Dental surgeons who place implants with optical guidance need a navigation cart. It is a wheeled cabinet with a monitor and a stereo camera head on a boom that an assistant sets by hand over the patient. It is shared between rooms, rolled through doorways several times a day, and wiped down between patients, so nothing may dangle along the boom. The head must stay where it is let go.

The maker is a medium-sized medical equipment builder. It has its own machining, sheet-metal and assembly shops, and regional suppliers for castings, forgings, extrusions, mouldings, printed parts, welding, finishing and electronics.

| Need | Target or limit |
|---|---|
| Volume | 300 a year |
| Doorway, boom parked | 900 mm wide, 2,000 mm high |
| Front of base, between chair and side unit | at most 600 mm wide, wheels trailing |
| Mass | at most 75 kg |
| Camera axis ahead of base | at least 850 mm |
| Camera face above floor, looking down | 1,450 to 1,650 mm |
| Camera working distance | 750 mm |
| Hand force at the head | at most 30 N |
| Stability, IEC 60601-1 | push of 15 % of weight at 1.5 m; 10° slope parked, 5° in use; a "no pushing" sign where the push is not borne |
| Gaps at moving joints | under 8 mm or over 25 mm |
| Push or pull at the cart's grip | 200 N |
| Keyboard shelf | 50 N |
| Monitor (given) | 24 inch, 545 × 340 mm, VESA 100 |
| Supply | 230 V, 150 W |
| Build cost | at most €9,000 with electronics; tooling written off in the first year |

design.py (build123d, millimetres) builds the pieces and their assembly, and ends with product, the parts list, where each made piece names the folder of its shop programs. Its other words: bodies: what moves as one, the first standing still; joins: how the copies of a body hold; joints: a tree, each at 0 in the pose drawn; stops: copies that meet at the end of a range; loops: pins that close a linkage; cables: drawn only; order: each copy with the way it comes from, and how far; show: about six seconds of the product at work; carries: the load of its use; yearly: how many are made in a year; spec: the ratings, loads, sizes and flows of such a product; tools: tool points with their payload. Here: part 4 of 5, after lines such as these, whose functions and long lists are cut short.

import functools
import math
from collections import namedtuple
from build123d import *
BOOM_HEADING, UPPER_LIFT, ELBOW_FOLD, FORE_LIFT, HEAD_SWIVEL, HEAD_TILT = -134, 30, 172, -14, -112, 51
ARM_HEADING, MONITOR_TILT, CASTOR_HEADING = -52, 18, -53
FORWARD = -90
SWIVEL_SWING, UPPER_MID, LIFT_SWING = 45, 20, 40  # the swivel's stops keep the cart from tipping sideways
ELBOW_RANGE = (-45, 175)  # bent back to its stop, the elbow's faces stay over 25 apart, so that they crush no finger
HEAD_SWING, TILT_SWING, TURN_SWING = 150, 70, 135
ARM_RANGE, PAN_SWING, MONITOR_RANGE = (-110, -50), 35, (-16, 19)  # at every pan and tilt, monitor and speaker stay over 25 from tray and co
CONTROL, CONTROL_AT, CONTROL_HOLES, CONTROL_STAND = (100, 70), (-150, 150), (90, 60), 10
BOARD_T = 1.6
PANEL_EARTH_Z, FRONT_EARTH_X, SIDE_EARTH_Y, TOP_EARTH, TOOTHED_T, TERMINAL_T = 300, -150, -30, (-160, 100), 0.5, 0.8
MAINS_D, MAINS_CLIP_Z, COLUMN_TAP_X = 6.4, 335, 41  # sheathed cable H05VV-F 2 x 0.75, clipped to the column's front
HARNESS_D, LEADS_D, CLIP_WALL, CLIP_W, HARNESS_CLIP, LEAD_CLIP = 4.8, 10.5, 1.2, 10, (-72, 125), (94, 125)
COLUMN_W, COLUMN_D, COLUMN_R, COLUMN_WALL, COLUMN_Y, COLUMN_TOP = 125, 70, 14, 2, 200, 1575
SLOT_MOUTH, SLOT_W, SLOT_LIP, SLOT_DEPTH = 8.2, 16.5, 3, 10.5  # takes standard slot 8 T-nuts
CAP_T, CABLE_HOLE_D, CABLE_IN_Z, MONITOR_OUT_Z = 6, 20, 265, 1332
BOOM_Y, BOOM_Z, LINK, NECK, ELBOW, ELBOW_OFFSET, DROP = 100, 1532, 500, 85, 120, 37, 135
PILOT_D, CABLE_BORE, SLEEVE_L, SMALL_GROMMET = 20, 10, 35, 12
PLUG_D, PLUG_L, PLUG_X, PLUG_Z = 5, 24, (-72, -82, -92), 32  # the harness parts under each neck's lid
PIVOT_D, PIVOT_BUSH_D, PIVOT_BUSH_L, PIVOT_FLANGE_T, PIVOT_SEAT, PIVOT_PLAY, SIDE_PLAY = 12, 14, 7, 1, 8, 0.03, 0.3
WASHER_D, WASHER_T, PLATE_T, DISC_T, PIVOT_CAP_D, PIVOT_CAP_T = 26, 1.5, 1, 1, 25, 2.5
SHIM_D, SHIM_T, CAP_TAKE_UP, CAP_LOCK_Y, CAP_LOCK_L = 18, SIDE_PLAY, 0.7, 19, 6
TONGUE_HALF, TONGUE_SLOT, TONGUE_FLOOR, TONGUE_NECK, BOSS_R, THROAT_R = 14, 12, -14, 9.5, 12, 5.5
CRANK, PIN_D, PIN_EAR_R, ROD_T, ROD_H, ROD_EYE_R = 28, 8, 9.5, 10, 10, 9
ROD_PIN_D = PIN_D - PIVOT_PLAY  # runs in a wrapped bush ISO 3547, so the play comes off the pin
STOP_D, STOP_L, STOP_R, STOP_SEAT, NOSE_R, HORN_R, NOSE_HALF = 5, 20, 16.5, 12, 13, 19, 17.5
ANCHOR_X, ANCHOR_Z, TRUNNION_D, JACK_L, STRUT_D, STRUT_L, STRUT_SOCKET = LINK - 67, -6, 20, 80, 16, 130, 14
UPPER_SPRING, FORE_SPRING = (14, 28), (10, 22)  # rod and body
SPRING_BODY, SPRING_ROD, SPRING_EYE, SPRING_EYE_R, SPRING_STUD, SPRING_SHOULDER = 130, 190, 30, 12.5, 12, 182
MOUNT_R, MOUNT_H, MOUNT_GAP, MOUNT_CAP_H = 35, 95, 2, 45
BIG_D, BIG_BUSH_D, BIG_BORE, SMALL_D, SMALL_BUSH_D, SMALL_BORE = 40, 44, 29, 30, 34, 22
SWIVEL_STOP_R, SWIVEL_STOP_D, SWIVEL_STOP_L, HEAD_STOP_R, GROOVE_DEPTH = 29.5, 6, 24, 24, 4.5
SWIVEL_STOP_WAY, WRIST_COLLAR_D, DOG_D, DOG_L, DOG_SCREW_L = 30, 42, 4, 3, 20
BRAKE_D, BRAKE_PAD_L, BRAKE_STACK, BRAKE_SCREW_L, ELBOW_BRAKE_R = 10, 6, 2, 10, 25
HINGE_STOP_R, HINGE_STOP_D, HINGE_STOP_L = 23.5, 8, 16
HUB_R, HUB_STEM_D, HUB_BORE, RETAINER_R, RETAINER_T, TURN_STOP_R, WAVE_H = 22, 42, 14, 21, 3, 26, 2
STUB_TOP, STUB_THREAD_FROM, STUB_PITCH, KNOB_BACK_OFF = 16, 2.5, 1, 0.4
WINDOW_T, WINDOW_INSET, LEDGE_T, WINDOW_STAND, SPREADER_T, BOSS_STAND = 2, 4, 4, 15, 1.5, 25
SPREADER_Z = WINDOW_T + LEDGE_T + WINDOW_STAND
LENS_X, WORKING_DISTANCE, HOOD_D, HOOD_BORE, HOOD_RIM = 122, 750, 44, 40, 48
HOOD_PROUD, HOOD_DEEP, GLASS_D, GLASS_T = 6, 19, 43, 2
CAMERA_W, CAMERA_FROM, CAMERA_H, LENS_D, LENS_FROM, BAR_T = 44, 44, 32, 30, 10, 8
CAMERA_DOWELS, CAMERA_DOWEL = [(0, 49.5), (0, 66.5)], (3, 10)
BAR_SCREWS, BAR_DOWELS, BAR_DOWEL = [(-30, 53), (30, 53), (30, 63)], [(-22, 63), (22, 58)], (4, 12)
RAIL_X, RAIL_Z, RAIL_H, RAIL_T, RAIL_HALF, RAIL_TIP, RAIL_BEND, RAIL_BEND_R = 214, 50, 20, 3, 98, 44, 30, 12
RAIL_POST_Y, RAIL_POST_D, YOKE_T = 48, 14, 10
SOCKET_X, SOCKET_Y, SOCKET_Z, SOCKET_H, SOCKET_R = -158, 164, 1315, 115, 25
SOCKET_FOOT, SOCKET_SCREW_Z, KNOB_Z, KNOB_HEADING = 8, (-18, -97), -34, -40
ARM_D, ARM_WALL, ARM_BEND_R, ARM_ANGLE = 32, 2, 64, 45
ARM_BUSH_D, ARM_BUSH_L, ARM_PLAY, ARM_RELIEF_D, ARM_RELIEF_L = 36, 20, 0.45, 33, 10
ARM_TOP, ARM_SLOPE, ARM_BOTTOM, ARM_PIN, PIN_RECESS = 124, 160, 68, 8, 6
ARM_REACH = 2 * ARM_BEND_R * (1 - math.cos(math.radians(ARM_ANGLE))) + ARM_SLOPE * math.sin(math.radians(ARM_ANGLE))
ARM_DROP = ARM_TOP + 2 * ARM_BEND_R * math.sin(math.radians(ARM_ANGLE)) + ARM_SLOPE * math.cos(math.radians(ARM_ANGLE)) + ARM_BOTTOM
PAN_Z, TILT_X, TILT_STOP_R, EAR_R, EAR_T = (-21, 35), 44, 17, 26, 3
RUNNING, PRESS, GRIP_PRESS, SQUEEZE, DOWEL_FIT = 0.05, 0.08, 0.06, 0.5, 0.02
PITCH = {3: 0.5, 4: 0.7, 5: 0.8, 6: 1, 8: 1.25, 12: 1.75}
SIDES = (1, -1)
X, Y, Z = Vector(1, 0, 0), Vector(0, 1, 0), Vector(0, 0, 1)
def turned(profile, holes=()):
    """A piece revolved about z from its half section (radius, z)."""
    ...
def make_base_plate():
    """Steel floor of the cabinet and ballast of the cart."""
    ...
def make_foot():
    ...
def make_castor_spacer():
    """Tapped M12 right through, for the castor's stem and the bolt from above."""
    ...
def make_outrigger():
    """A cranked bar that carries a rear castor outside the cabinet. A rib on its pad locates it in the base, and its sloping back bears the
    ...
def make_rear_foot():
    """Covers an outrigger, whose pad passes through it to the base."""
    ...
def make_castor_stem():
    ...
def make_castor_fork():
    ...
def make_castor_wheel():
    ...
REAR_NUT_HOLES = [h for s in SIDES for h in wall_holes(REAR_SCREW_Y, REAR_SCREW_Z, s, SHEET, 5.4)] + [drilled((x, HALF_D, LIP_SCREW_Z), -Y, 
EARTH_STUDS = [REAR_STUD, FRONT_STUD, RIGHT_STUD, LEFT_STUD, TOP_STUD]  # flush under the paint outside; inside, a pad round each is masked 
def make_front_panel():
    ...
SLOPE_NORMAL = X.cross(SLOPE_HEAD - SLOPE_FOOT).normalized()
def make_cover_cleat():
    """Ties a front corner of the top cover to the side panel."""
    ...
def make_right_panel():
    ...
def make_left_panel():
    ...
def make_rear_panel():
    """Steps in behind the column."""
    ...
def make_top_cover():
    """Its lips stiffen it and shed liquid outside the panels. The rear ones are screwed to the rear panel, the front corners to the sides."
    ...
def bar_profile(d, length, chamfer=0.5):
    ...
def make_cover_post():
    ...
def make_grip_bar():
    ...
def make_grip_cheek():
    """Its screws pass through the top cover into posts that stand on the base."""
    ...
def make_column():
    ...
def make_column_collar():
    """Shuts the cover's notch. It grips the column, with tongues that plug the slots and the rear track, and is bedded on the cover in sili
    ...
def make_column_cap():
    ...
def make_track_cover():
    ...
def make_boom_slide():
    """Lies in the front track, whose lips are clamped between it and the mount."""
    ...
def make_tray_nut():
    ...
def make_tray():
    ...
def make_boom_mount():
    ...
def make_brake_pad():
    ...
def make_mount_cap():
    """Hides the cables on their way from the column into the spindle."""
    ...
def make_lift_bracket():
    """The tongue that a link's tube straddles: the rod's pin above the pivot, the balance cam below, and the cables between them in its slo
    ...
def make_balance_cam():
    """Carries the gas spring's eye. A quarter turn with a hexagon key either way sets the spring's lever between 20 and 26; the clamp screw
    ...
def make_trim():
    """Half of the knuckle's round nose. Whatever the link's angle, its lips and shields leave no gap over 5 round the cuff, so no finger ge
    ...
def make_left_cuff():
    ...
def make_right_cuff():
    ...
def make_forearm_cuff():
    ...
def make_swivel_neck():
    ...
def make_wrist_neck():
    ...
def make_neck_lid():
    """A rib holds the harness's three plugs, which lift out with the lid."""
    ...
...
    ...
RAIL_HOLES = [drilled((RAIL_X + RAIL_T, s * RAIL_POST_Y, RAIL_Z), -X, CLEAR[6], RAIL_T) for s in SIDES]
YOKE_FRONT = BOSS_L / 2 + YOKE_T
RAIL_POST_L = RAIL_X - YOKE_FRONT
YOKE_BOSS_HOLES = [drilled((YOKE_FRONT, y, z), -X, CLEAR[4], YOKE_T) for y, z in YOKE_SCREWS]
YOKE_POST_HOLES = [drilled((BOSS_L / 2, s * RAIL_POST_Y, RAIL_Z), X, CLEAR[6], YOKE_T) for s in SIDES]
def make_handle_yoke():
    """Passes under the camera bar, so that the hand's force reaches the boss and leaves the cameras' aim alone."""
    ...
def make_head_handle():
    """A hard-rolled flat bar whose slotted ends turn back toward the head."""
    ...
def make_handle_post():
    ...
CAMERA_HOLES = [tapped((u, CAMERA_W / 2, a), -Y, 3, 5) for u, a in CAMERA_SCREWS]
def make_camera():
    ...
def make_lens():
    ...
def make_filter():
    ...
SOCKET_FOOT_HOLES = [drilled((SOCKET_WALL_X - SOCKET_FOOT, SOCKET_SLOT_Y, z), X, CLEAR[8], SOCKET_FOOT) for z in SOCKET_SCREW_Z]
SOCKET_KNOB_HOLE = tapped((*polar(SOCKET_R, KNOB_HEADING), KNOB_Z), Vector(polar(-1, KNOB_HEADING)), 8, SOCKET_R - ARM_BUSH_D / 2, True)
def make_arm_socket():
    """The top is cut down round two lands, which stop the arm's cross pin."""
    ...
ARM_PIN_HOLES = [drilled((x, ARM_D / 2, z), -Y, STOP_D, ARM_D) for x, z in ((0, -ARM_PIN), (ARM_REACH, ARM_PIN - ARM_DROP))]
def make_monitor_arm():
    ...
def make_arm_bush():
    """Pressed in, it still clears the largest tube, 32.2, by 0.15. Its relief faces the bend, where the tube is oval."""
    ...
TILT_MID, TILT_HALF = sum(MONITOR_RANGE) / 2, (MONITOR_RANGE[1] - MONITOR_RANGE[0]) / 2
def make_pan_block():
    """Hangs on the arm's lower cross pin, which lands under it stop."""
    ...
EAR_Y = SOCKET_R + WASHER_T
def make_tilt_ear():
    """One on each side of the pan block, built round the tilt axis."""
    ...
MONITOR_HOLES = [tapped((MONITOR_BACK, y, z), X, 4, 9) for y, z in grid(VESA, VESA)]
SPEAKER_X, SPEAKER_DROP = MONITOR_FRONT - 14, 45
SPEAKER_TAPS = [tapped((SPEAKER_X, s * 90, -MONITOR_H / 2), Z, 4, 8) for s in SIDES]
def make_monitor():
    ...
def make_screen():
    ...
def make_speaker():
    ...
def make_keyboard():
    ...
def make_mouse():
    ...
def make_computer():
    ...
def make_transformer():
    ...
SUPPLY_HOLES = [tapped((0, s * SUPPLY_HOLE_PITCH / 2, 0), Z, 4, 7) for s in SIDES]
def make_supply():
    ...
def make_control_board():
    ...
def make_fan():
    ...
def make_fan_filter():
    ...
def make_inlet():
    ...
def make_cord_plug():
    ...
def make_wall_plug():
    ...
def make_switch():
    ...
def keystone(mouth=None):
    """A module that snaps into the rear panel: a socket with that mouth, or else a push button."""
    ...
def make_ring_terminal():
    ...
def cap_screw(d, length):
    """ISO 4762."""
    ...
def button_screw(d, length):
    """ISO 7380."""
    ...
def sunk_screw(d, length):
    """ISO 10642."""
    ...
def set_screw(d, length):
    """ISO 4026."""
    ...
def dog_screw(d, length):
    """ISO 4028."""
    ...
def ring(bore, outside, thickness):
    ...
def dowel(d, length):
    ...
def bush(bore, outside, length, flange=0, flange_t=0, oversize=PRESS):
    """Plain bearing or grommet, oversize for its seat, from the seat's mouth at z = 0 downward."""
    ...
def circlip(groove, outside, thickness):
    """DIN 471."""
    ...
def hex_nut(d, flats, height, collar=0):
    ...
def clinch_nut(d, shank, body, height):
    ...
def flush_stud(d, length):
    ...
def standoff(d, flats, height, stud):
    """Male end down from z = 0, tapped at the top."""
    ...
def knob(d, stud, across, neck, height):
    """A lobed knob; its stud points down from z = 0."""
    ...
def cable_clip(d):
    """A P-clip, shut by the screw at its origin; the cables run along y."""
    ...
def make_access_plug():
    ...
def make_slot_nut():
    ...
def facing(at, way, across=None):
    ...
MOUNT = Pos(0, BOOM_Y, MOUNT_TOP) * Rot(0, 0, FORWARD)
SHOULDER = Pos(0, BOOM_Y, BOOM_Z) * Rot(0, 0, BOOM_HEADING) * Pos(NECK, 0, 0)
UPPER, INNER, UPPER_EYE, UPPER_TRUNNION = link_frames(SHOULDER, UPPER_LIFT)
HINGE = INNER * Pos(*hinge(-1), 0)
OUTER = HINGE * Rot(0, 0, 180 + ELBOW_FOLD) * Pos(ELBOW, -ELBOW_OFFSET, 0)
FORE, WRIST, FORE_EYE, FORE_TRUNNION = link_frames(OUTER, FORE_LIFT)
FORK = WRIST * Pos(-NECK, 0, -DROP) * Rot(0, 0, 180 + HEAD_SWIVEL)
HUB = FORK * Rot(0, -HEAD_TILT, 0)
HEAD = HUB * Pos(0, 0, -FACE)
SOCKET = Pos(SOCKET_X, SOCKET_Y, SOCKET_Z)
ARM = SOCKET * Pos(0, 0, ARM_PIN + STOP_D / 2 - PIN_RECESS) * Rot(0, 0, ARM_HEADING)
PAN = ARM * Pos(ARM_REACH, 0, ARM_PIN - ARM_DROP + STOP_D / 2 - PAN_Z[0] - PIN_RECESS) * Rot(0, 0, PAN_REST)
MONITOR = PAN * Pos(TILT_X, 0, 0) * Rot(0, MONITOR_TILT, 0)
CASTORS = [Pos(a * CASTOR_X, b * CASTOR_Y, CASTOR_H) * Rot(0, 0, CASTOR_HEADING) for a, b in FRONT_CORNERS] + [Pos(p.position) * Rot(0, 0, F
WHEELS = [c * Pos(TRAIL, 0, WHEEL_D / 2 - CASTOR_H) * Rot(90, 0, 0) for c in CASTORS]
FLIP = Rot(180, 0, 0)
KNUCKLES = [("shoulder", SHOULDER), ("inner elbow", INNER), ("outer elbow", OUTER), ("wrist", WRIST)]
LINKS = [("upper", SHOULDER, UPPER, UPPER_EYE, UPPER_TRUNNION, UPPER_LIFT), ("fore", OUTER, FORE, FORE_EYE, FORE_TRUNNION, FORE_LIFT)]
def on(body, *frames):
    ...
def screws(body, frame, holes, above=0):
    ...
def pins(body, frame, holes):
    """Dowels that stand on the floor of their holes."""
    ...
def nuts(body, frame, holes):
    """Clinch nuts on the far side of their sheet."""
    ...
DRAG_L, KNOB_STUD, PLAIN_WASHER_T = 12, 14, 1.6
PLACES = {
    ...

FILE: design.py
    "Head grommet": [*on("hub", HUB * Pos(0, 0, HUB_END - RETAINER_T) * FLIP), *screws("head", HEAD, [SPREADER_LEAD_HOLE])],
    "Retainer screw": screws("hub", HUB, HUB_END_HOLES, RETAINER_T),
    "Head boss": on("head", HEAD),
    "Head shell": on("head", HEAD),
    "Shell screw": screws("head", HEAD, SHELL_SCREW_HOLES),
    "Camera bar": on("head", HEAD),
    "Bar screw": screws("head", HEAD, BAR_BOSS_HOLES),
    "Bar dowel": pins("head", HEAD, [h._replace(depth=BAR_DOWEL[1] + 1) for h in BAR_BOSS_DOWELS]),
    "Camera dowel": pins("head", HEAD, [h._replace(depth=CAMERA_DOWEL[1] + 1) for h in BAR_CAMERA_DOWELS]),
    "Camera": on("head", *(HEAD * p for p in CAMERA_PLACES)),
    "Lens": on("head", *(HEAD * p for p in CAMERA_PLACES)),
    "Filter": on("head", *(HEAD * p for p in CAMERA_PLACES)),
    "Camera screw": screws("head", HEAD, BAR_CAMERA_HOLES),
    "Boss standoff": screws("head", HEAD, BOSS_FOOT_HOLES),
    "Heat spreader": on("head", HEAD),
    "Spreader nut": nuts("head", HEAD, SPREADER_NUT_HOLES),
    "Spreader screw": screws("head", HEAD, SPREADER_BOSS_HOLES),
    "Lamp board": on("head", *(HEAD * Pos(0, 0, SPREADER_Z) * Rot(0, 0, a) * FLIP for a in (0, 180))),
    "Lamp screw": screws("head", HEAD, SPREADER_LAMP_HOLES, BOARD_T),
    "Window standoff": screws("head", HEAD, SPREADER_WINDOW_HOLES),
    "Window": on("head", HEAD),
    "Lens hood": on("head", *(HEAD * Pos(s * LENS_X, 0, 0) for s in SIDES)),
    "Cover glass": on("head", *(HEAD * Pos(s * LENS_X, 0, GLASS_SEAT - GLASS_T) for s in SIDES)),
    "Bezel": on("head", HEAD),
    "Bezel screw": screws("head", HEAD, BEZEL_HOLES, WINDOW_T),
    "Handle yoke": on("head", HEAD),
    "Yoke screw": screws("head", HEAD, YOKE_BOSS_HOLES),
    "Handle post": on("head", *(HEAD * facing((YOKE_FRONT, s * RAIL_POST_Y, RAIL_Z), X) for s in SIDES)),
    "Handle post screw": screws("head", HEAD, YOKE_POST_HOLES),
    "Head handle": on("head", HEAD),
    "Handle screw": screws("head", HEAD, RAIL_HOLES),
    "Arm socket": on("cart", SOCKET),
    "Slot nut": on("cart", *(facing((SLOT_LIP - COLUMN_W / 2, COLUMN_Y, SOCKET_Z + z), -X, Y) for z in SOCKET_SCREW_Z)),
    "Socket screw": screws("cart", SOCKET, SOCKET_FOOT_HOLES),
    "Arm bush": [*on("cart", *(SOCKET * Pos(0, 0, z) * FLIP for z in (-PIN_RECESS - ARM_BUSH_L, -SOCKET_H))), *on("pan block", *(PAN * Pos(0, 0, z) for z in (PAN_Z[1], PAN_Z[0] + PIN_RECESS + ARM_BUSH_L)))],
    "Arm knob": screws("cart", SOCKET, [SOCKET_KNOB_HOLE], KNOB_STUD - SOCKET_R + ARM_D / 2),
    "Monitor arm": on("monitor arm", ARM),
    "Arm grommet": on("monitor arm", ARM, ARM * Pos(ARM_REACH, 0, -ARM_DROP) * FLIP),
    "Cross pin": screws("monitor arm", ARM, ARM_PIN_HOLES, -ARM_D / 2 - SOCKET_R),
    "Pan block": on("pan block", PAN),
    "Tilt washer": on("pan block", *(PAN * facing((TILT_X, s * SOCKET_R, 0), s * Y) for s in SIDES)),
    "Tilt ear": on("monitor", MONITOR, MONITOR * FLIP),
    "Tilt bolt washer": on("monitor", MONITOR * facing(Y * (EAR_Y + EAR_T), Y)),
    "Tilt bolt": on("monitor", MONITOR * facing(Y * (EAR_Y + EAR_T + PLAIN_WASHER_T), Y)),
    "Tilt spring": on("monitor", *(MONITOR * facing(-Y * (EAR_Y + EAR_T + k * DISC_T), -Y) for k in (0, 1))),  # nested, so that their forces add
    "Tilt nut": on("monitor", MONITOR * facing(-Y * (EAR_Y + EAR_T + 2 * DISC_T), -Y)),
    "Monitor": on("monitor", MONITOR),
    "Screen": on("monitor", MONITOR),
    "Speaker": on("monitor", MONITOR),
    "Speaker screw": screws("monitor", MONITOR, SPEAKER_TAPS, SPEAKER_DROP),
    "Monitor screw": screws("monitor", MONITOR, MONITOR_HOLES, EAR_T),
}


def copies(name, piece):
    return [place * piece for _, place in PLACES[name]]


if __name__ == "__main__":
    assembly = Compound(children=[
        *copies("Base plate", make_base_plate()),  # Base plate
        *copies("Foot", make_foot()),  # Foot
        *copies("Rear foot", make_rear_foot()),  # Rear foot
        *copies("Foot screw", cap_screw(4, 10)),  # Foot screw
        *copies("Castor spacer", make_castor_spacer()),  # Castor spacer
        *copies("Castor bolt", cap_screw(12, 30)),  # Castor bolt
        *copies("Outrigger", make_outrigger()),  # Outrigger
        *copies("Outrigger bolt", cap_screw(8, 40)),  # Outrigger bolt
        *copies("Castor stem", make_castor_stem()),  # Castor stem
        *copies("Castor fork", make_castor_fork()),  # Castor fork
        *copies("Castor wheel", make_castor_wheel()),  # Castor wheel
        *copies("Front panel", make_front_panel()),  # Front panel
        *copies("Right panel", make_right_panel()),  # Right panel
        *copies("Left panel", make_left_panel()),  # Left panel
        *copies("Rear panel", make_rear_panel()),  # Rear panel
        *copies("Panel nut", clinch_nut(4, 5.4, 7.9, 2)),  # Panel nut
        *copies("Panel screw", button_screw(4, 8)),  # Panel screw
        *copies("Top cover", make_top_cover()),  # Top cover
        *copies("Cover cleat", make_cover_cleat()),  # Cover cleat
        *copies("Cleat stud", flush_stud(4, 12)),  # Cleat stud
        *copies("Stud nut", hex_nut(4, 7, 3.2, 1.8)),  # Stud nut
        *copies("Cleat nut", clinch_nut(4, 5.4, 7.9, 2)),  # Cleat nut
        *copies("Edge screw", button_screw(4, 8)),  # Edge screw
        *copies("Column collar", make_column_collar()),  # Column collar
        *copies("Cover post", make_cover_post()),  # Cover post
        *copies("Post screw", cap_screw(6, 25)),  # Post screw
        *copies("Cover knob", knob(6, 14, 32, 8, 20)),  # Cover knob
        *copies("Cover screw", button_screw(6, 12)),  # Cover screw
        *copies("Grip cheek", make_grip_cheek()),  # Grip cheek
        *copies("Grip bar", make_grip_bar()),  # Grip bar
        *copies("Cheek screw", sunk_screw(6, 70)),  # Cheek screw
        *copies("Computer", make_computer()),  # Computer
        *copies("Computer screw", cap_screw(5, 10)),  # Computer screw
        *copies("Transformer", make_transformer()),  # Transformer
        *copies("Transformer bolt", cap_screw(8, 60)),  # Transformer bolt
        *copies("Supply", make_supply()),  # Supply
        *copies("Supply screw", cap_screw(4, 16)),  # Supply screw
        *copies("Board standoff", standoff(3, 5.5, CONTROL_STAND, 6)),  # Board standoff
        *copies("Control board", make_control_board()),  # Control board
        *copies("Board screw", cap_screw(3, 6)),  # Board screw
        *copies("Fan", make_fan()),  # Fan
        *copies("Fan filter", make_fan_filter()),  # Fan filter
        *copies("Fan screw", button_screw(4, 40)),  # Fan screw
        *copies("Fan nut", hex_nut(4, 7, 3.2, 1.8)),  # Fan nut
        *copies("Inlet", make_inlet()),  # Inlet
        *copies("Inlet nut", clinch_nut(3, 4.2, 6.3, 1.5)),  # Inlet nut
        *copies("Inlet screw", button_screw(3, 10)),  # Inlet screw
        *copies("Cord plug", make_cord_plug()),  # Cord plug
        *copies("Wall plug", make_wall_plug()),  # Wall plug
        *copies("Mains switch", make_switch()),  # Mains switch
        *copies("USB socket", keystone((5.2, 12.6))),  # USB socket
        *copies("Network socket", keystone((11.8, 11))),  # Network socket
        *copies("Start button", keystone()),  # Start button
        *copies("Earth stud", flush_stud(4, 12)),  # Earth stud
        *copies("Earth washer", ring(4.3, 8, TOOTHED_T)),  # Earth washer
        *copies("Earth terminal", make_ring_terminal()),  # Earth terminal
        *copies("Earth nut", hex_nut(4, 7, 3.2, 1.8)),  # Earth nut
        *copies("Earth screw", cap_screw(4, 10)),  # Earth screw
        *copies("Harness clip", cable_clip(HARNESS_D)),  # Harness clip
        *copies("Lead clip", cable_clip(LEADS_D)),  # Lead clip
        *copies("Mains clip", cable_clip(MAINS_D)),  # Mains clip
        *copies("Clip screw", cap_screw(3, 6)),  # Clip screw
        *copies("Column", make_column()),  # Column
        *copies("Column bolt", cap_screw(8, 35)),  # Column bolt
        *copies("Side grommet", bush(17, CABLE_HOLE_D, 14, 24, 1.5, SQUEEZE)),  # Side grommet
        *copies("Track grommet", bush(17, CABLE_HOLE_D, 4, 24, 0.8, SQUEEZE)),  # Track grommet
        *copies("Column cap", make_column_cap()),  # Column cap
        *copies("Column cap screw", sunk_screw(8, 20)),  # Column cap screw
        *copies("Track cover", make_track_cover()),  # Track cover
        *copies("Tray", make_tray()),  # Tray
        *copies("Tray nut", make_tray_nut()),  # Tray nut
        *copies("Tray screw", cap_screw(6, 12)),  # Tray screw
        *copies("Keyboard", make_keyboard()),  # Keyboard
        *copies("Mouse", make_mouse()),  # Mouse
        *copies("Boom slide", make_boom_slide()),  # Boom slide
        *copies("Boom mount", make_boom_mount()),  # Boom mount
        *copies("Mount screw", cap_screw(6, 16)),  # Mount screw
        *copies("Access plug", make_access_plug()),  # Access plug
        *copies("Mount bush", bush(BIG_D, BIG_BUSH_D, 20, 52, MOUNT_GAP)),  # Mount bush
        *copies("Mount cap", make_mount_cap()),  # Mount cap
        *copies("Mount cap screw", cap_screw(4, 12)),  # Mount cap screw
        *copies("Brake pad", make_brake_pad()),  # Brake pad
        *copies("Brake spring", ring(4.2, BRAKE_D, BRAKE_STACK)),  # Brake spring
        *copies("Brake screw", set_screw(12, BRAKE_SCREW_L)),  # Brake screw
        *copies("Drag screw", set_screw(6, DRAG_L)),  # Drag screw
        *copies("Swivel neck", make_swivel_neck()),  # Swivel neck
        *copies("Wrist neck", make_wrist_neck()),  # Wrist neck
        *copies("Neck lid", make_neck_lid()),  # Neck lid
        *copies("Coax plug", dowel(PLUG_D + 0.3, PLUG_L)),  # Coax plug
        *copies("Lamp plug", dowel(PLUG_D + 0.3, PLUG_L)),  # Lamp plug
        *copies("Shoulder spindle", make_shoulder_spindle()),  # Shoulder spindle
        *copies("Shoulder ring", circlip(37.5, 46, 1.75)),  # Shoulder ring
        *copies("Wrist spindle", make_wrist_spindle()),  # Wrist spindle
        *copies("Wrist ring", circlip(28.6, 36, 1.5)),  # Wrist ring
        *copies("Dog screw", dog_screw(6, DOG_SCREW_L)),  # Dog screw
        *copies("Inner elbow", make_inner_elbow()),  # Inner elbow
        *copies("Inner lid", make_inner_lid()),  # Inner lid
        *copies("Outer elbow", make_outer_elbow()),  # Outer elbow
        *copies("Outer lid", make_outer_lid()),  # Outer lid
        *copies("Tie screw", button_screw(4, 12)),  # Tie screw
        *copies("Lid screw", sunk_screw(3, 12)),  # Lid screw
        *copies("Elbow spindle", make_elbow_spindle()),  # Elbow spindle
        *copies("Elbow lock screw", set_screw(12, 12)),  # Elbow lock screw
        *copies("Elbow bush", bush(SMALL_D, SMALL_BUSH_D, 16)),  # Elbow bush
        *copies("Thrust washer", ring(SMALL_D + 0.2, 44, 1)),  # Thrust washer
        *copies("Lift bracket", make_lift_bracket()),  # Lift bracket
        *copies("Bracket screw", sunk_screw(6, 16)),  # Bracket screw
        *copies("Cable sleeve", ring(CABLE_BORE - 1, CABLE_BORE + SQUEEZE, SLEEVE_L)),  # Cable sleeve
        *copies("Trim", make_trim()),  # Trim
        *copies("Trim screw", sunk_screw(3, 12)),  # Trim screw
        *copies("Link tube", make_link_tube()),  # Link tube
        *copies("Forearm tube", make_forearm_tube()),  # Forearm tube
        *copies("Left cuff", make_left_cuff()),  # Left cuff
        *copies("Right cuff", make_right_cuff()),  # Right cuff
        *copies("Forearm cuff", make_forearm_cuff()),  # Forearm cuff
        *copies("Cuff screw", button_screw(3, 6)),  # Cuff screw

        *copies("Pivot bush", bush(PIVOT_D, PIVOT_BUSH_D, PIVOT_BUSH_L, 20, PIVOT_FLANGE_T)),  # Pivot bush
        *copies("Friction washer", ring(PIVOT_BUSH_D + 0.3, WASHER_D, WASHER_T)),  # Friction washer
        *copies("Pressure plate", make_pressure_plate()),  # Pressure plate
        *copies("Disc spring", ring(PIVOT_D + 0.2, PIVOT_CAP_D, DISC_T)),  # Disc spring
        *copies("Pivot shim", ring(PIVOT_D + 0.1, SHIM_D, SHIM_T)),  # Pivot shim
        *copies("Pivot cap", make_pivot_cap()),  # Pivot cap
        *copies("Pivot screw", sunk_screw(6, 30)),  # Pivot screw
        *copies("Cap lock screw", set_screw(4, CAP_LOCK_L)),  # Cap lock screw
        *copies("Tilt stub", make_tilt_stub()),  # Tilt stub
        *copies("Tilt knob", make_tilt_knob()),  # Tilt knob
        *copies("Stub washer", ring(6.4, 18, PLAIN_WASHER_T)),  # Stub washer
        *copies("Stub screw", cap_screw(6, 40)),  # Stub screw
        *copies("Lock pin", make_lock_pin()),  # Lock pin
        *copies("Parallel rod", make_parallel_rod()),  # Parallel rod
        *copies("Forearm rod", make_forearm_rod()),  # Forearm rod
        *copies("Rod bush", bush(PIN_D, PIN_D + 2, ROD_T)),  # Rod bush
        *copies("Rod pin", dowel(ROD_PIN_D, 2 * TONGUE_HALF)),  # Rod pin
        *copies("Balance cam", make_balance_cam()),  # Balance cam
        *copies("Cam washer", ring(6.4, 18, PLAIN_WASHER_T)),  # Cam washer
        *copies("Cam screw", cap_screw(6, 12)),  # Cam screw
        *copies("Upper spring rod", spring_rod(UPPER_SPRING[0])),  # Upper spring rod
        *copies("Fore spring rod", spring_rod(FORE_SPRING[0])),  # Fore spring rod
        *copies("Upper spring body", spring_body(*UPPER_SPRING)),  # Upper spring body
        *copies("Fore spring body", spring_body(*FORE_SPRING)),  # Fore spring body
        *copies("Spring strut", make_spring_strut()),  # Spring strut
        *copies("Jack screw", set_screw(8, JACK_L)),  # Jack screw
        *copies("Trunnion", make_trunnion()),  # Trunnion
        *copies("Stop pin", dowel(STOP_D, STOP_L)),  # Stop pin
        *copies("Shoulder stop pin", dowel(SWIVEL_STOP_D, SWIVEL_STOP_L)),  # Shoulder stop pin
        *copies("Elbow stop pin", dowel(HINGE_STOP_D, HINGE_STOP_L)),  # Elbow stop pin
        *copies("Drop fork", make_drop_fork()),  # Drop fork
        *copies("Swivel bush", bush(SMALL_D, SMALL_BUSH_D, 12, 42, MOUNT_GAP)),  # Swivel bush
        *copies("Tilt hub", make_tilt_hub()),  # Tilt hub
        *copies("Wave spring", ring(SMALL_D + 0.2, 42, WAVE_H)),  # Wave spring
        *copies("Head retainer", make_head_retainer()),  # Head retainer
        *copies("Head grommet", bush(10, SMALL_GROMMET, 4, 13.8, 1, SQUEEZE)),  # Head grommet
        *copies("Retainer screw", cap_screw(4, 10)),  # Retainer screw
        *copies("Head boss", make_head_boss()),  # Head boss
        *copies("Head shell", make_head_shell()),  # Head shell
        *copies("Shell screw", button_screw(4, 8)),  # Shell screw
        *copies("Camera bar", make_camera_bar()),  # Camera bar
        *copies("Bar screw", cap_screw(4, 16)),  # Bar screw
        *copies("Bar dowel", dowel(*BAR_DOWEL)),  # Bar dowel
        *copies("Camera dowel", dowel(*CAMERA_DOWEL)),  # Camera dowel
        *copies("Camera", make_camera()),  # Camera
        *copies("Lens", make_lens()),  # Lens
        *copies("Filter", make_filter()),  # Filter
        *copies("Camera screw", cap_screw(3, 12)),  # Camera screw
        *copies("Boss standoff", standoff(4, 7, BOSS_STAND, 6)),  # Boss standoff
        *copies("Heat spreader", make_heat_spreader()),  # Heat spreader
        *copies("Spreader nut", clinch_nut(3, 4.2, 6.3, 1.5)),  # Spreader nut
        *copies("Spreader screw", button_screw(4, 8)),  # Spreader screw
        *copies("Lamp board", make_lamp_board()),  # Lamp board
        *copies("Lamp screw", cap_screw(3, 6)),  # Lamp screw
        *copies("Window standoff", standoff(3, 5.5, WINDOW_STAND, 6)),  # Window standoff
        *copies("Window", make_window()),  # Window
        *copies("Lens hood", make_lens_hood()),  # Lens hood
        *copies("Cover glass", turned(bar_profile(GLASS_D, GLASS_T, 0.2))),  # Cover glass
        *copies("Bezel", make_bezel()),  # Bezel
        *copies("Bezel screw", button_screw(3, 12)),  # Bezel screw
        *copies("Handle yoke", make_handle_yoke()),  # Handle yoke
        *copies("Yoke screw", cap_screw(4, 16)),  # Yoke screw
        *copies("Handle post screw", cap_screw(6, 20)),  # Handle post screw
        *copies("Handle post", make_handle_post()),  # Handle post
        *copies("Head handle", make_head_handle()),  # Head handle
        *copies("Handle screw", button_screw(6, 12)),  # Handle screw
        *copies("Arm socket", make_arm_socket()),  # Arm socket
        *copies("Slot nut", make_slot_nut()),  # Slot nut
        *copies("Socket screw", cap_screw(8, 18)),  # Socket screw
        *copies("Arm bush", make_arm_bush()),  # Arm bush
        *copies("Arm knob", knob(8, KNOB_STUD, 40, 10, 26)),  # Arm knob
        *copies("Monitor arm", make_monitor_arm()),  # Monitor arm
        *copies("Arm grommet", bush(22, ARM_D - 2 * ARM_WALL, 6.5, ARM_D, 1.5, SQUEEZE)),  # Arm grommet
        *copies("Cross pin", dowel(STOP_D, 2 * SOCKET_R)),  # Cross pin
        *copies("Pan block", make_pan_block()),  # Pan block
        *copies("Tilt washer", ring(8.2, 24, WASHER_T)),  # Tilt washer
        *copies("Tilt ear", make_tilt_ear()),  # Tilt ear
        *copies("Tilt bolt washer", ring(8.4, 16, PLAIN_WASHER_T)),  # Tilt bolt washer
        *copies("Tilt bolt", cap_screw(8, 75)),  # Tilt bolt
        *copies("Tilt spring", ring(8.2, 16, DISC_T)),  # Tilt spring
        *copies("Tilt nut", hex_nut(8, 13, 6.8, 2.4)),  # Tilt nut
        *copies("Monitor", make_monitor()),  # Monitor
        *copies("Screen", make_screen()),  # Screen
        *copies("Speaker", make_speaker()),  # Speaker
        *copies("Speaker screw", cap_screw(4, 50)),  # Speaker screw
        *copies("Monitor screw", cap_screw(4, 10)),  # Monitor screw
    ])


# ---------------------------------------------------------------- the product's pieces

WHITE, GREEN, BLACK = "#ecebee paint", "#55b52a", "black plastic"
ALLOY, PROFILE, SHEET_ALLOY, STEEL, STAINLESS = "aluminium 6061-T6", "aluminium 6063-T6", "aluminium 5052-H32", "mild steel S235", "stainless steel 303"
MADE = [
    (STEEL, "dark grey paint", ["Base plate"]),
    (STEEL, WHITE, ["Monitor arm", "Tilt ear"]),
    (STEEL, "zinc steel", ["Boom slide", "Castor spacer"]),
    ("structural steel S355", "zinc steel", ["Parallel rod"]),
    ("alloy steel 42CrMo4", "zinc steel", ["Lock pin"]),
    (STAINLESS, "stainless steel", ["Shoulder spindle", "Pivot cap", "Tilt stub", "Balance cam", "Trunnion"]),
    ("stainless steel 304", "stainless steel", ["Head retainer", "Pressure plate"]),
    ("stainless spring steel 301", "stainless steel", ["Head handle"]),
    ("phenolic laminate", "brown plastic", ["Brake pad"]),
    (SHEET_ALLOY, WHITE, ["Front panel", "Right panel", "Left panel", "Rear panel", "Tray"]),
    (SHEET_ALLOY, GREEN + " paint", ["Top cover"]),
    (SHEET_ALLOY, "aluminium", ["Heat spreader", "Cover cleat"]),
    (PROFILE, WHITE, ["Column", "Link tube", "Forearm tube"]),
    (PROFILE, "aluminium", ["Tray nut"]),
    (ALLOY, WHITE, ["Grip cheek", "Boom mount", "Swivel neck", "Wrist neck", "Inner elbow", "Outer elbow", "Lift bracket", "Drop fork", "Arm socket", "Pan block"]),
    (ALLOY, "#4a5560 paint", ["Grip bar"]),
    (ALLOY, "aluminium", ["Outrigger", "Cover post", "Spring strut", "Forearm rod", "Elbow spindle", "Wrist spindle", "Tilt hub", "Head boss", "Handle yoke", "Handle post"]),
    (ALLOY, "black anodised aluminium", ["Camera bar", "Lens hood", "Tilt knob"]),
    ("ABS", GREEN + " plastic", ["Foot", "Rear foot", "Left cuff", "Right cuff", "Forearm cuff"]),
    ("ABS", "#ecebee plastic", ["Head shell", "Bezel", "Trim"]),
    ("PA12", WHITE, ["Column cap", "Mount cap", "Neck lid", "Inner lid", "Outer lid"]),
    ("PVC", "#d4d3d4 plastic", ["Track cover"]),
    ("acetal (POM)", BLACK, ["Arm bush"]),
    ("silicone", "white rubber", ["Column collar"]),
    ("acrylic", "#9c989c plastic", ["Window"]),
    ("FR4", "green", ["Control board"]),
    ("FR4", "white", ["Lamp board"])]
STANDARD = {
    "ISO4762 M3x6": ["Board screw", "Lamp screw", "Clip screw"], "ISO4762 M3x12": ["Camera screw"],
    "ISO4762 M4x10": ["Foot screw", "Monitor screw"], "ISO4762 M4x12": ["Mount cap screw"], "ISO4762 M4x16": ["Supply screw", "Bar screw", "Yoke screw"], "ISO4762 M4x50": ["Speaker screw"],
    "ISO4762 M5x10": ["Computer screw"], "ISO4762 M6x12": ["Tray screw", "Cam screw"], "ISO4762 M6x20": ["Handle post screw"], "ISO4762 M6x25": ["Post screw"],
    "ISO4762 M8x18": ["Socket screw"], "ISO4762 M8x35": ["Column bolt"], "ISO4762 M8x60": ["Transformer bolt"], "ISO4762 M8x75": ["Tilt bolt"],
    "ISO7380 M3x6": ["Cuff screw"], "ISO7380 M3x10": ["Inlet screw"], "ISO7380 M3x12": ["Bezel screw"], "ISO7380 M4x8": ["Panel screw", "Edge screw", "Shell screw", "Spreader screw"],
    "ISO7380 M4x12": ["Tie screw"], "ISO7380 M4x40": ["Fan screw"], "ISO7380 M6x12": ["Cover screw", "Handle screw"], "ISO4026 M4x6": ["Cap lock screw"],
    "ISO10642 M3x12": ["Lid screw", "Trim screw"], "ISO10642 M6x16": ["Bracket screw"], "ISO10642 M6x70": ["Cheek screw"], "ISO10642 M8x20": ["Column cap screw"],
    "CLINCH M3": ["Inlet nut", "Spreader nut"], "CLINCH M4": ["Panel nut", "Cleat nut"], "STUD M4x12": ["Earth stud", "Cleat stud"],
    "ISO10511 M4": ["Earth nut", "Stud nut", "Fan nut"], "ISO7040 M8": ["Tilt nut"], "ISO7089 M8": ["Tilt bolt washer"]}


def thread(d, start, end, male=False, pitch=None):
    return {"male": male, "d": d, "pitch": pitch or PITCH[d], "from": list(Z * start), "to": list(Z * end)}


def threads_of(holes):
    return [{"male": False, "d": h.d, "pitch": PITCH[h.d], "from": list(h.at), "to": list(h.at + h.along * h.depth)} for h in holes]


def unit(name, material, finish, grams, threads=(), **more):
    return {"bought": name, "material": material, "finish": finish, "grams": grams, **({"threads": list(threads)} if threads else {}), **more}


def plain_bearing(size, grams):
    return unit(f"polymer plain bearing {size}", "PA6", "dark grey plastic", grams)


def grommet(size, grams):
    return unit(f"flanged rubber grommet {size}", "rubber", "black rubber", grams)


def spacer(d, height, grams):
    return unit(f"hexagon standoff M{d} x {height}, male and female", "brass C360", "nickel", grams, [thread(d, 0, -6, True), thread(d, height, height - 8)])


def locked(kind, d, length, grams, head=0):
    return unit(f"{kind} M{d} x {length} with locking patch", "bolt steel 23MnB4", "zinc steel", grams, [thread(d, -head, -length, True)])


def hardened_pin(d, length, grams):
    return unit(f"hardened and ground dowel pin ISO 8734 {d} x {length}", "bearing steel 100Cr6", "steel", grams)


def gas_spring(link, size, newtons, grams):
    name = f"gas spring {size[0]}/{size[1]}, stroke 80, {newtons} N extended, progression 1.35, bushed flat eye 16 and stud M8"
    stud = thread(8, SPRING_SHOULDER - SPRING_STUD, SPRING_SHOULDER, True)
    return {f"{link} spring rod": unit(name, "steel C45", "chrome", grams[0]), f"{link} spring body": unit(name, STEEL, "black paint", grams[1], [stud])}


CASTOR, DISPLAY = "swivel castor 125, offset 32, with total brake, stem M12 with locking patch, 100 kg", "medical monitor 24 inch with USB-C input and USB hub, 24 V 35 W"
UNITS = {
    "Castor stem": unit(CASTOR, STEEL, "zinc steel", 120, [thread(12, 0, 20, True)]),
    "Castor fork": unit(CASTOR, "PA6", "#c9c9cc plastic", 260),
    "Castor wheel": unit(CASTOR, "PA6", "#3c3c40 plastic", 270),
    "Cover knob": unit("star knob 32, stud M6 x 14", "PA6", BLACK, 14, [thread(6, 0, -14, True)]),
    "Arm knob": unit("star knob 40, stud M8 x 14 with nylon tip", "PA6", BLACK, 26, [thread(8, 0, -KNOB_STUD, True)]),
    "Drag screw": unit("set screw M6 x 12 with sprung nylon tip and locking patch", STAINLESS, "stainless steel", 2, [thread(6, 0, -DRAG_L, True)]),
    "Castor bolt": locked("cap screw ISO 4762", 12, 30, 45),
    "Outrigger bolt": locked("cap screw ISO 4762", 8, 40, 21),
    "Retainer screw": locked("cap screw ISO 4762", 4, 10, 1.6),
    "Pivot screw": locked("countersunk screw ISO 10642", 6, 30, 7, head=3.72),
    "Stub screw": locked("cap screw ISO 4762", 6, 40, 11),
    "Mount screw": locked("cap screw ISO 4762", 6, 16, 6),
    "Earth screw": locked("cap screw ISO 4762", 4, 10, 1.6),
    "Jack screw": locked("set screw ISO 4026", 8, JACK_L, 26),
    "Brake screw": locked("set screw ISO 4026", 12, BRAKE_SCREW_L, 6),
    "Dog screw": unit("dog-point set screw ISO 4028 M6 x 20 with locking patch", "bolt steel 23MnB4", "zinc steel", 3, [thread(6, 0, DOG_L - DOG_SCREW_L, True)]),
    **dict.fromkeys(("Cam washer", "Stub washer"), unit("large washer ISO 7093 6", STEEL, "zinc steel", 3)),
    "Pivot shim": unit("shim ring DIN 988 12 x 18 x 0.3", "spring steel", "steel", 0.3),  # 0.2 or 0.4 where the play measures so
    "Elbow lock screw": locked("set screw ISO 4026", 12, 12, 7),
    "Stop pin": hardened_pin(STOP_D, STOP_L, 3),
    "Shoulder stop pin": hardened_pin(SWIVEL_STOP_D, SWIVEL_STOP_L, 5),
    "Elbow stop pin": hardened_pin(HINGE_STOP_D, HINGE_STOP_L, 6),
    "Rod pin": unit(f"hardened and ground undersize dowel pin {ROD_PIN_D:g} x {2 * TONGUE_HALF}", "bearing steel 100Cr6", "steel", 11),
    "Bar dowel": hardened_pin(*BAR_DOWEL, 1.2),
    "Camera dowel": hardened_pin(*CAMERA_DOWEL, 0.6),
    "Computer": unit("fanless box computer with frame grabber, USB-C video and isolated outputs, 24 V 80 W", ALLOY, "dark grey paint", 3200),
    "Transformer": unit("toroidal isolation transformer 230 V 250 VA with thermal fuse", "copper", BLACK, 2900),
    "Supply": unit("medical power supply 230 V to 24 V 150 W", SHEET_ALLOY, "aluminium", 520, threads_of(SUPPLY_HOLES)),
    "Fan": unit("fan 80 x 25, 24 V 2 W", "PBT-GF30", BLACK, 80),
    "Fan filter": unit("fan filter guard 80", "PP", BLACK, 18),
    "Inlet": unit("IEC 60320 C14 inlet with filter and two fuses, 250 V 4 A", "PA6", BLACK, 65),
    "Cord plug": unit("moulded IEC 60320 C13 plug, 250 V 10 A", "PVC", BLACK, 30),
    "Wall plug": unit("moulded mains plug CEE 7/7, 250 V 16 A", "PVC", BLACK, 45),
    "Mains switch": unit("rocker switch, two poles, 250 V 16 A", "PA6", BLACK, 12),
    "USB socket": unit("snap-in panel socket USB-A, 5 V", "ABS", BLACK, 9),
    "Network socket": unit("snap-in panel socket RJ45 with medical network isolator", "ABS", BLACK, 14),
    "Start button": unit("snap-in push button, 24 V 0.1 A", "ABS", BLACK, 8),
    "Earth terminal": unit("ring terminal M4", "copper", "tin", 0.7),
    "Earth washer": unit("serrated lock washer DIN 6798 A 4.3", "spring steel", "zinc steel", 0.2),
    "Coax plug": unit("overmoulded MMCX plug and jack, 50 ohm", "TPE", BLACK, 2),
    "Lamp plug": unit("overmoulded keyed plug and socket, two poles, 24 V 1 A", "TPE", BLACK, 1.5),
    "Board standoff": spacer(3, CONTROL_STAND, 2),
    "Window standoff": spacer(3, WINDOW_STAND, 3),
    "Boss standoff": spacer(4, BOSS_STAND, 8),
    "Slot nut": unit("T-slot nut, slot 8, M8", STEEL, "zinc steel", 15, [thread(8, 0, -7)]),
    "Keyboard": unit("washable wireless keyboard", "ABS", BLACK, 450),  # kept on the tray, and taken round to the screen for typing
    "Mouse": unit("washable wireless mouse", "ABS", "white plastic", 90),
    "Mount bush": plain_bearing("40 x 44 x 20, flanged", 9),
    "Elbow bush": plain_bearing("30 x 34 x 16", 5),
    "Swivel bush": plain_bearing("30 x 34 x 12, flanged", 5),
    "Pivot bush": unit("steel-backed PTFE plain bearing 12 x 14 x 7, flanged", STEEL, "tin", 3),  # bears 250 MPa; the rod and the spring put 45 on it at most
    "Rod bush": unit("steel-backed PTFE plain bearing 8 x 10 x 10", STEEL, "tin", 2),
    "Thrust washer": unit("polymer thrust washer 30 x 44 x 1", "PA6", "dark grey plastic", 1),
    "Friction washer": unit("friction washer 14 x 26 x 1.5", "phenolic laminate", "brown plastic", 0.8),
    "Disc spring": unit("disc spring DIN 2093 25 x 12.2 x 0.7", "spring steel", "blackened steel", 2),  # free height 1.6, 580 N at 1: two hold a link or the head with 3.6 N m
    "Brake spring": unit("stack of three disc springs 10 x 4.2 x 0.6, free height 2.55, 500 N at 2", "spring steel", "blackened steel", 1),
    "Tilt washer": unit("friction washer 8 x 24 x 1.5", "phenolic laminate", "brown plastic", 0.8),
    "Tilt spring": unit("disc spring DIN 2093 16 x 8.2 x 0.9", "spring steel", "blackened steel", 1),
    "Side grommet": grommet("17 x 20 x 14", 1.5),
    "Track grommet": grommet("17 x 20 x 4", 0.5),
    "Arm grommet": grommet("22 x 28 x 6.5", 2),
    "Head grommet": grommet("10 x 12 x 4", 0.2),
    "Access plug": unit("blind rubber grommet 12", "rubber", "white rubber", 0.7),
    "Cable sleeve": unit("neoprene cable sleeve 9 x 10.5 x 35", "rubber", "black rubber", 1),
    "Harness clip": unit("nylon P-clip 4.8", "PA6", "white plastic", 0.6),
    "Lead clip": unit("nylon P-clip 10.5", "PA6", "white plastic", 0.8),
    "Mains clip": unit("nylon P-clip 6.4", "PA6", "white plastic", 0.7),
    "Wave spring": unit("nested wave spring 30 x 42, 450 N at a working height of 2", "spring steel", "blackened steel", 6),
    "Shoulder ring": unit("circlip DIN 471 40 x 1.75", "spring steel", "blackened steel", 6, flexible=True),
    "Wrist ring": unit("circlip DIN 471 30 x 1.5", "spring steel", "blackened steel", 3, flexible=True),
    "Cross pin": unit("spring pin ISO 8752 5 x 50", "spring steel", "blackened steel", 5),
    **gas_spring("Upper", UPPER_SPRING, 1600, (190, 300)),  # level, the boom asks 41.3 N m and it gives 40.7; within 1.0 over the range, and the cam trims from -12 to +15 %
    **gas_spring("Fore", FORE_SPRING, 900, (110, 160)),  # level, the forearm asks 23.2 N m and it gives 22.9; within 0.5 over the range
    "Camera": unit("monochrome global-shutter camera, GMSL2 with power over coax, C-mount, two dowel holes, 12 V 3 W", ALLOY, "black paint", 110, [*threads_of(CAMERA_HOLES), thread(25.4, CAMERA_FROM, CAMERA_FROM + 5, pitch=0.794)]),
    "Lens": unit("C-mount lens 12 mm with locking screws", ALLOY, "black paint", 60, [thread(25.4, CAMERA_FROM, CAMERA_FROM + 4, True, 0.794), thread(27, LENS_FROM, LENS_FROM + 4, pitch=0.5)]),
    "Filter": unit("band-pass filter 460 nm, M27 x 0.5", "glass", "#101018 plastic", 8, [thread(27, LENS_FROM, LENS_FROM + 3, True, 0.5)]),
    "Cover glass": unit("anti-reflective optical window 43 x 2", "glass", "clear", 7),
    "Monitor": unit(DISPLAY, "ABS", "#ecebee plastic", 2400, threads_of(MONITOR_HOLES + SPEAKER_TAPS)),
    "Screen": unit(DISPLAY, "glass", "#15131a plastic", 1600),
    "Speaker": unit("speaker bar, USB 5 V 2.5 W", "ABS", BLACK, 400)}

PIECES = {name: {"folder": name.lower().replace(" ", "_"), "material": material, "finish": finish} for material, finish, names in MADE for name in names}
PIECES |= {name: {"bought": size} for size, names in STANDARD.items() for name in names} | UNITS
PIECES["Tilt stub"]["threads"] = [thread(PIVOT_D, STUB_THREAD_FROM, STUB_TOP, True, STUB_PITCH)]
PIECES["Tilt knob"]["threads"] = [thread(PIVOT_D, 0, KNOB_FLOOR, pitch=STUB_PITCH)]


def each(name, *numbers):
    return [f"{name}-{k}" for k in numbers or range(1, len(PLACES[name]) + 1)]


BODIES = {"cart": []}
for piece_name, piece_places in PLACES.items():
    for copy_name, (body_name, _) in zip(each(piece_name), piece_places):
        BODIES.setdefault(body_name, []).append(copy_name)


def joined(name, how, *hosts):
    """Joins the copies of a piece to their hosts, an equal share to each."""
    share = len(PLACES[name]) // len(hosts)
    return [[copy, hosts[k // share], how] for k, copy in enumerate(each(name))]


JOINS = [
    *joined("Panel nut", "press", "Front panel-1", *each("Rear panel", 1, 1)), *joined("Inlet nut", "press", "Rear panel-1"),
    *joined("Cleat stud", "press", "Top cover-1"), *joined("Cleat nut", "press", *each("Cover cleat")), *joined("Column collar", "glue", "Top cover-1"),
    *joined("Earth stud", "press", "Rear panel-1", "Front panel-1", "Right panel-1", "Left panel-1", "Top cover-1"),
    *(join for name in ("Mains switch", "USB socket", "Network socket", "Start button") for join in joined(name, "snap", "Rear panel-1")), *joined("Grip cheek", "press", "Grip bar-1"),
    *joined("Cord plug", "press", "Inlet-1"),  # its sprung contacts hold it, and a hand pulls it out
    *joined("Keyboard", "rests", "Tray-1"), *joined("Mouse", "rests", "Tray-1"),
    *joined("Mount bush", "press", "Boom mount-1"), *joined("Shoulder spindle", "press", "Swivel neck-1"),
    *joined("Shoulder ring", "snap", "Shoulder spindle-1"), *joined("Wrist ring", "snap", "Wrist spindle-1"), *joined("Elbow bush", "press", "Outer elbow-1"),
    *joined("Pivot bush", "press", *each("Link tube", 1, 1), *each("Forearm tube", 1, 1), "Drop fork-1"), *joined("Rod bush", "press", "Parallel rod-1", "Forearm rod-1"),
    *joined("Rod pin", "press", *each("Lift bracket")), *joined("Bar dowel", "press", "Camera bar-1"), *joined("Camera dowel", "press", "Camera bar-1"),
    *joined("Stop pin", "press", *each("Lift bracket", 1, 1, 3, 3), "Wrist neck-1", *each("Tilt hub", 1, 1), "Head boss-1", "Pan block-1"),
    *joined("Shoulder stop pin", "press", "Swivel neck-1"), *joined("Elbow stop pin", "press", "Outer elbow-1"),
    *joined("Cable sleeve", "press", *each("Lift bracket"), "Inner elbow-1", "Tilt hub-1"), *joined("Access plug", "press", "Column-1"),
    *joined("Swivel bush", "press", "Drop fork-1", "Head boss-1"), *joined("Coax plug", "press", *each("Neck lid")), *joined("Lamp plug", "press", *each("Neck lid")),
    *joined("Side grommet", "press", "Column-1"), *joined("Track grommet", "press", "Column-1"),
    *joined("Arm grommet", "press", "Monitor arm-1"), *joined("Head grommet", "press", "Head retainer-1", "Heat spreader-1"),
    *joined("Spreader nut", "press", "Heat spreader-1"), *joined("Lens hood", "glue", "Window-1"), *joined("Cover glass", "glue", *each("Lens hood")),
    *joined("Arm bush", "press", "Arm socket-1", "Pan block-1"), *joined("Cross pin", "press", "Monitor arm-1"), *joined("Screen", "glue", "Monitor-1")]


# ---------------------------------------------------------------- joints

def point(frame, local=(0, 0, 0)):
    return (frame * Pos(local)).position


def way(frame, local=Z):
    return point(frame, local) - frame.position


def listed(vector):
    return [round(v, 5) + 0.0 for v in vector]


def joint(name, fixed, moves, frame, axis=Z, kind="hinge", **more):
    return {"name": name, "type": kind, "on": fixed, "moves": moves, "at": listed(frame.position), "axis": listed(way(frame, axis)), **more}


def swing(middle, half, pose):
    return [middle - half - pose, middle + half - pose]


def linkage(k, root_body, tip_body, tip):
    """The passive joints of a parallelogram and of its gas spring."""
    name, root, _, eye, _, _ = LINKS[k]
    return [joint(f"{name} level", f"{name} link", tip_body, tip, Y), joint(f"{name} rod pivot", root_body, f"{name} rod", root * Pos(0, 0, CRANK), Y),
            joint(f"{name} spring eye", root_body, f"{name} piston", eye, Y), joint(f"{name} spring stroke", f"{name} piston", f"{name} cylinder", eye, X, "slide")]


UNFOLDED = {"fore lift": -FORE_LIFT, "elbow": -ELBOW_FOLD}
HEAD_LEVEL = {**UNFOLDED, "head tilt": -HEAD_TILT}
JOINTS = [
    joint("boom swivel", "cart", "shoulder", MOUNT, range=swing(FORWARD, SWIVEL_SWING, BOOM_HEADING), holds_by=["Brake pad-1", "Shoulder spindle-1"], after=UNFOLDED),
    joint("upper lift", "shoulder", "upper link", SHOULDER, -Y, range=swing(UPPER_MID, LIFT_SWING, UPPER_LIFT), holds_by=["Friction washer-1", "Link tube-1"], after=UNFOLDED),
    *linkage(0, "shoulder", "inner elbow", INNER),
    joint("elbow", "inner elbow", "outer elbow", HINGE, range=[a - ELBOW_FOLD for a in ELBOW_RANGE], holds_by=["Brake pad-5", "Inner elbow-1"], after={"fore lift": 50}),
    joint("fore lift", "outer elbow", "fore link", OUTER, -Y, range=swing(0, LIFT_SWING, FORE_LIFT), holds_by=["Friction washer-3", "Forearm tube-1"], after={"elbow": -ELBOW_FOLD}),
    *linkage(1, "outer elbow", "wrist", WRIST),
    joint("head swivel", "wrist", "fork", FORK, range=swing(0, HEAD_SWING, HEAD_SWIVEL), holds_by=["Drag screw-1", "Wrist spindle-1"], after=HEAD_LEVEL),
    joint("head tilt", "fork", "hub", FORK, -Y, range=swing(0, TILT_SWING, HEAD_TILT), holds_by=["Friction washer-6", "Drop fork-1"], after={**UNFOLDED, "head swivel": 20}),
    joint("head turn", "hub", "head", HUB, range=swing(0, TURN_SWING, 0), holds_by=["Wave spring-1", "Swivel bush-4"], after=HEAD_LEVEL),
    joint("monitor swivel", "cart", "monitor arm", SOCKET, range=[a - ARM_HEADING for a in ARM_RANGE], holds_by=["Arm knob-1", "Monitor arm-1"]),
    joint("monitor pan", "monitor arm", "pan block", PAN, range=swing(0, PAN_SWING, 0), holds_by=["Drag screw-2", "Monitor arm-1"]),
    joint("monitor tilt", "pan block", "monitor", MONITOR, Y, range=swing(TILT_MID, TILT_HALF, MONITOR_TILT), holds_by=["Tilt washer-1", "Tilt ear-1"]),
    # a pedal locks each castor's swivel and wheel; it is drawn as part of the fork
    *(joint(f"castor {k} swivel", "cart", f"castor {k}", frame) for k, frame in enumerate(CASTORS, 1)),
    *(joint(f"wheel {k} roll", f"castor {k}", f"wheel {k}", frame) for k, frame in enumerate(WHEELS, 1))]
LOOPS = [{"between": between, "at": listed(at), "axis": listed(way(root, Y))} for (name, root, _, _, trunnion, _), (tip_body, tip) in zip(LINKS, KNUCKLES[1::2])
         for between, at in (([f"{name} rod", tip_body], point(tip, Z * CRANK)), ([f"{name} cylinder", f"{name} link"], trunnion.position))]
END_STOPS = {
    "boom swivel": ["Shoulder stop pin-1", "Boom mount-1"], "upper lift": ["Stop pin-1", "Link tube-1"], "fore lift": ["Stop pin-3", "Forearm tube-1"], "elbow": ["Elbow stop pin-1", "Inner elbow-1"],
    "head swivel": ["Stop pin-5", "Drop fork-1"], "head tilt": ["Stop pin-6", "Drop fork-1"], "head turn": ["Stop pin-8", "Head retainer-1"],
    "monitor swivel": ["Cross pin-1", "Arm socket-1"], "monitor pan": ["Cross pin-2", "Pan block-1"], "monitor tilt": ["Stop pin-9", "Tilt ear-1"]}
STOPS = [{"joint": j["name"], "at": end, "between": END_STOPS[j["name"]]} for j in JOINTS if "range" in j for end in j["range"]]


# ---------------------------------------------------------------- order of assembly

def put(name, *numbers, side=None, travel=60):
    """Steps that bring in copies of a piece, each along its own axis unless a side is given."""
    steps = {}
    for k in numbers or range(1, len(PLACES[name]) + 1):
        steps.setdefault(tuple(listed(way(PLACES[name][k - 1][1]) if side is None else side)), []).append(f"{name}-{k}")
    return [{"put": names, "from": list(side), "travel": travel} for side, names in steps.items()]


def together(names, side, travel=60):
    return [{"put": names, "from": listed(side), "travel": travel}]


def group(name, steps, side=Z, travel=60):
    return [{"group": name, "steps": steps}, *together([f"@{name}"], side, travel)]


def numbers(first, count):
    return range(first, first + count)


def in_turn(names, *numbers):
    return [step for name in names for step in put(name, *numbers)]


def bracket_steps(k):
    """Knuckle k, from 1: its bracket and sleeve."""
    return put("Lift bracket", k, side=way(KNUCKLES[k - 1][1], X)) + put("Bracket screw", *numbers(4 * k - 3, 4)) + put("Cable sleeve", k)


def bush_steps(k, out):
    """The two bushes of pivot k go in from between the cheeks."""
    inward = [way(PLACES["Pivot bush"][n - 1][1]) * (PIVOT_BUSH_L + 3) for n in (2 * k - 1, 2 * k)]
    return [{"put": [f"Pivot bush-{n}"], "path": [listed(step), listed(step + out * 60)]} for n, step in zip((2 * k - 1, 2 * k), inward)]


LOCK_HALVES = (3, 8)  # the covers over the lock pins, on the sides that are free when the boom is parked


def cover_steps(*halves):
    """The cuff's half, then the trim's; two halves to a knuckle, from the shoulder outward."""
    cuffs = [("Left cuff", 1), ("Right cuff", 1), ("Right cuff", 2), ("Left cuff", 2), *(("Forearm cuff", n) for n in range(1, 5))]
    sides = [way(frame, s * Y) for _, frame in KNUCKLES for s in SIDES]
    return [step for n in halves for step in put(*cuffs[n - 1], side=sides[n - 1]) + put("Cuff screw", n) + put("Trim", n, side=sides[n - 1]) + put("Trim screw", n)]


def link_steps(k, tip):
    """Link k is built out from its root; the steps of tip make its outer knuckle. Its lock pin goes through tube and rod before the jack screw is
    turned, and one half of the outer cuff stays off for it."""
    name, _, tube, eye, _, _ = LINKS[k - 1]
    root, out, pair = 2 * k - 1, way(tube, X), (2 * k - 1, 2 * k)
    rod = group(f"rod {k}", put(("Parallel rod", "Forearm rod")[k - 1]) + put("Rod bush", *pair), out)
    spring = group(f"spring {k}", together([f"{name.title()} spring rod-1", f"{name.title()} spring body-1"], Z) + put("Spring strut", k, side=way(eye, X)), way(eye, X))
    shell = group(f"tube {k}", put(("Link tube", "Forearm tube")[k - 1]) + bush_steps(root, -out) + bush_steps(root + 1, out), out, LINK + 60)
    return [*bracket_steps(root), *put("Stop pin", *pair), *rod, *put("Rod pin", root), *spring, *in_turn(("Balance cam", "Cam washer", "Cam screw"), k), *shell,
            *put("Pivot shim", *pair, side=way(tube)), *in_turn(("Friction washer", "Pressure plate", "Disc spring"), *pair),
            *in_turn(("Pivot cap", "Pivot screw"), 2 * root - 1, 2 * root), *put("Cap lock screw", *pair),
            *put("Trunnion", k), *put("Jack screw", k, travel=JACK_L + 80),
            *group(f"knuckle {root + 1}", tip + bracket_steps(root + 1), out), *in_turn(("Pivot cap", "Pivot screw"), 2 * root + 1, 2 * root + 2), *put("Rod pin", root + 1),
            *cover_steps(*(n for n in numbers(2 * root - 1, 4) if n not in LOCK_HALVES))]


def brake_steps(*brakes):
    return in_turn(("Brake pad", "Brake spring", "Brake screw"), *brakes)


def lid_steps(k):
    """The lid of neck k, once the leads are plugged together under it."""
    return group(f"neck lid {k}", put("Neck lid", k) + put("Coax plug", 2 * k - 1, 2 * k) + put("Lamp plug", k)) + put("Lid screw", 6 * k - 5, 6 * k - 4)


def earth_steps(k):
    """Stud k, pressed into its panel from outside, with its terminal."""
    return put("Earth stud", k, side=-EARTH_STUDS[k - 1].along) + in_turn(("Earth washer", "Earth terminal", "Earth nut"), k)


UPPER_ARM = [*put("Swivel neck"), *put("Shoulder spindle", travel=200), *put("Shoulder stop pin"), *link_steps(1, put("Inner elbow"))]
FOREARM = [*put("Outer elbow"), *put("Elbow bush", 2), *put("Elbow bush", 1), *put("Tie screw"), *link_steps(2, put("Wrist neck") + put("Stop pin", 5))]
# the harness is drawn through the boom before the cuffs and the elbow's lids close it
BOOM = [
    *UPPER_ARM, *put("Thrust washer", side=way(INNER, -Y)), *group("forearm", FOREARM, way(INNER, -Y), 100),
    *put("Elbow spindle", travel=100), *put("Elbow lock screw"), *put("Cable sleeve", 5, travel=20), *put("Elbow stop pin"), *brake_steps(5),
    *put("Inner lid"), *put("Outer lid"), *put("Lid screw", *numbers(3, 4))]
FACE_WAY = way(HEAD, -Z)
CAMERAS = [*put("Camera bar"), *put("Bar dowel"), *put("Camera dowel"), *put("Camera", side=way(HEAD, -Y)), *put("Camera screw"),
           *(step for name in ("Lens", "Filter") for k, p in enumerate(CAMERA_PLACES, 1) for step in put(name, k, side=way(HEAD * p, -Z)))]
LAMPS = [*put("Heat spreader"), *put("Spreader nut"), *put("Head grommet", 2), *put("Harness clip", 2), *put("Clip screw", 2), *put("Lamp board"), *put("Lamp screw"), *put("Window standoff")]

CAMERA_HEAD = [
    *put("Head boss"), *put("Swivel bush", 3, 4), *put("Stop pin", 8), *put("Boss standoff"), *put("Handle yoke", side=way(HEAD, X)), *put("Yoke screw"),
    {"group": "cameras", "steps": CAMERAS}, {"put": ["@cameras"], "path": [listed(way(HEAD, Y) * 7), listed(way(HEAD, Y) * 7 - FACE_WAY * 80)]}, *put("Bar screw"),
    *put("Head shell", travel=120), *put("Shell screw"), *put("Handle post", travel=RAIL_POST_L), *put("Handle post screw", travel=25), *put("Head handle", side=way(HEAD, X)), *put("Handle screw"),
    *group("hub", put("Tilt hub") + put("Cable sleeve", 6) + put("Stop pin", 6, 7), -FACE_WAY),
    *put("Wave spring", side=FACE_WAY), *put("Head retainer", side=FACE_WAY), *put("Retainer screw"), *put("Head grommet", 1),
    *group("lamps", LAMPS, FACE_WAY, 80), *put("Spreader screw"),
    *group("face", put("Bezel") + put("Window", side=FACE_WAY) + put("Lens hood", side=FACE_WAY) + put("Cover glass", side=FACE_WAY), FACE_WAY), *put("Bezel screw"),
    *group("fork", put("Drop fork") + put("Swivel bush", 1, 2) + put("Wrist spindle", side=-Z, travel=150) + bush_steps(5, -Z), -FACE_WAY),
    *put("Pivot shim", 5, 6, side=way(FORK, -X)), *in_turn(("Friction washer", "Pressure plate", "Disc spring"), 5, 6), *in_turn(("Pivot cap", "Pivot screw"), 9),
    *put("Tilt stub"), *put("Pivot shim", 7), *in_turn(("Tilt knob", "Stub washer", "Stub screw"))]
REAR_PANEL = [
    *put("Rear panel"), *put("Panel nut", *numbers(5, len(REAR_NUT_HOLES)), travel=15), *put("Inlet nut"), *earth_steps(1), *put("Inlet"), *put("Inlet screw"),
    *in_turn(("Mains switch", "USB socket", "Network socket", "Start button")), *put("Fan", side=-Y), *put("Fan filter"), *put("Fan screw"), *put("Fan nut")]
TOP_COVER = [
    *put("Top cover"), *earth_steps(5), *put("Cleat stud", side=SLOPE_NORMAL),
    *(step for k in (1, 2) for step in group(f"cleat {k}", put("Cover cleat", k) + put("Cleat nut", k, travel=15), -SLOPE_NORMAL)), *put("Stud nut")]
MONITOR_MOUNT = [
    *put("Pan block"), *put("Arm bush", 3), *put("Arm bush", 4, side=-Z), *put("Stop pin", 9), *put("Tilt washer"), *put("Tilt ear", 1, side=way(PAN, Y)), *put("Tilt ear", 2, side=way(PAN, -Y)),
    *put("Tilt bolt washer"), *put("Tilt bolt", travel=80), *put("Tilt spring", 1), *put("Tilt spring", 2), *put("Tilt nut")]
MONITOR_ARM = [*put("Monitor arm"), *group("monitor mount", MONITOR_MOUNT, -Z), *put("Cross pin", 2), *put("Drag screw", 2),
               *group("socket", put("Arm socket") + put("Arm bush", 1, side=Z) + put("Arm bush", 2), Z, SOCKET_H + 10), *put("Cross pin", 1), *put("Arm knob"), *put("Arm grommet", travel=15)]
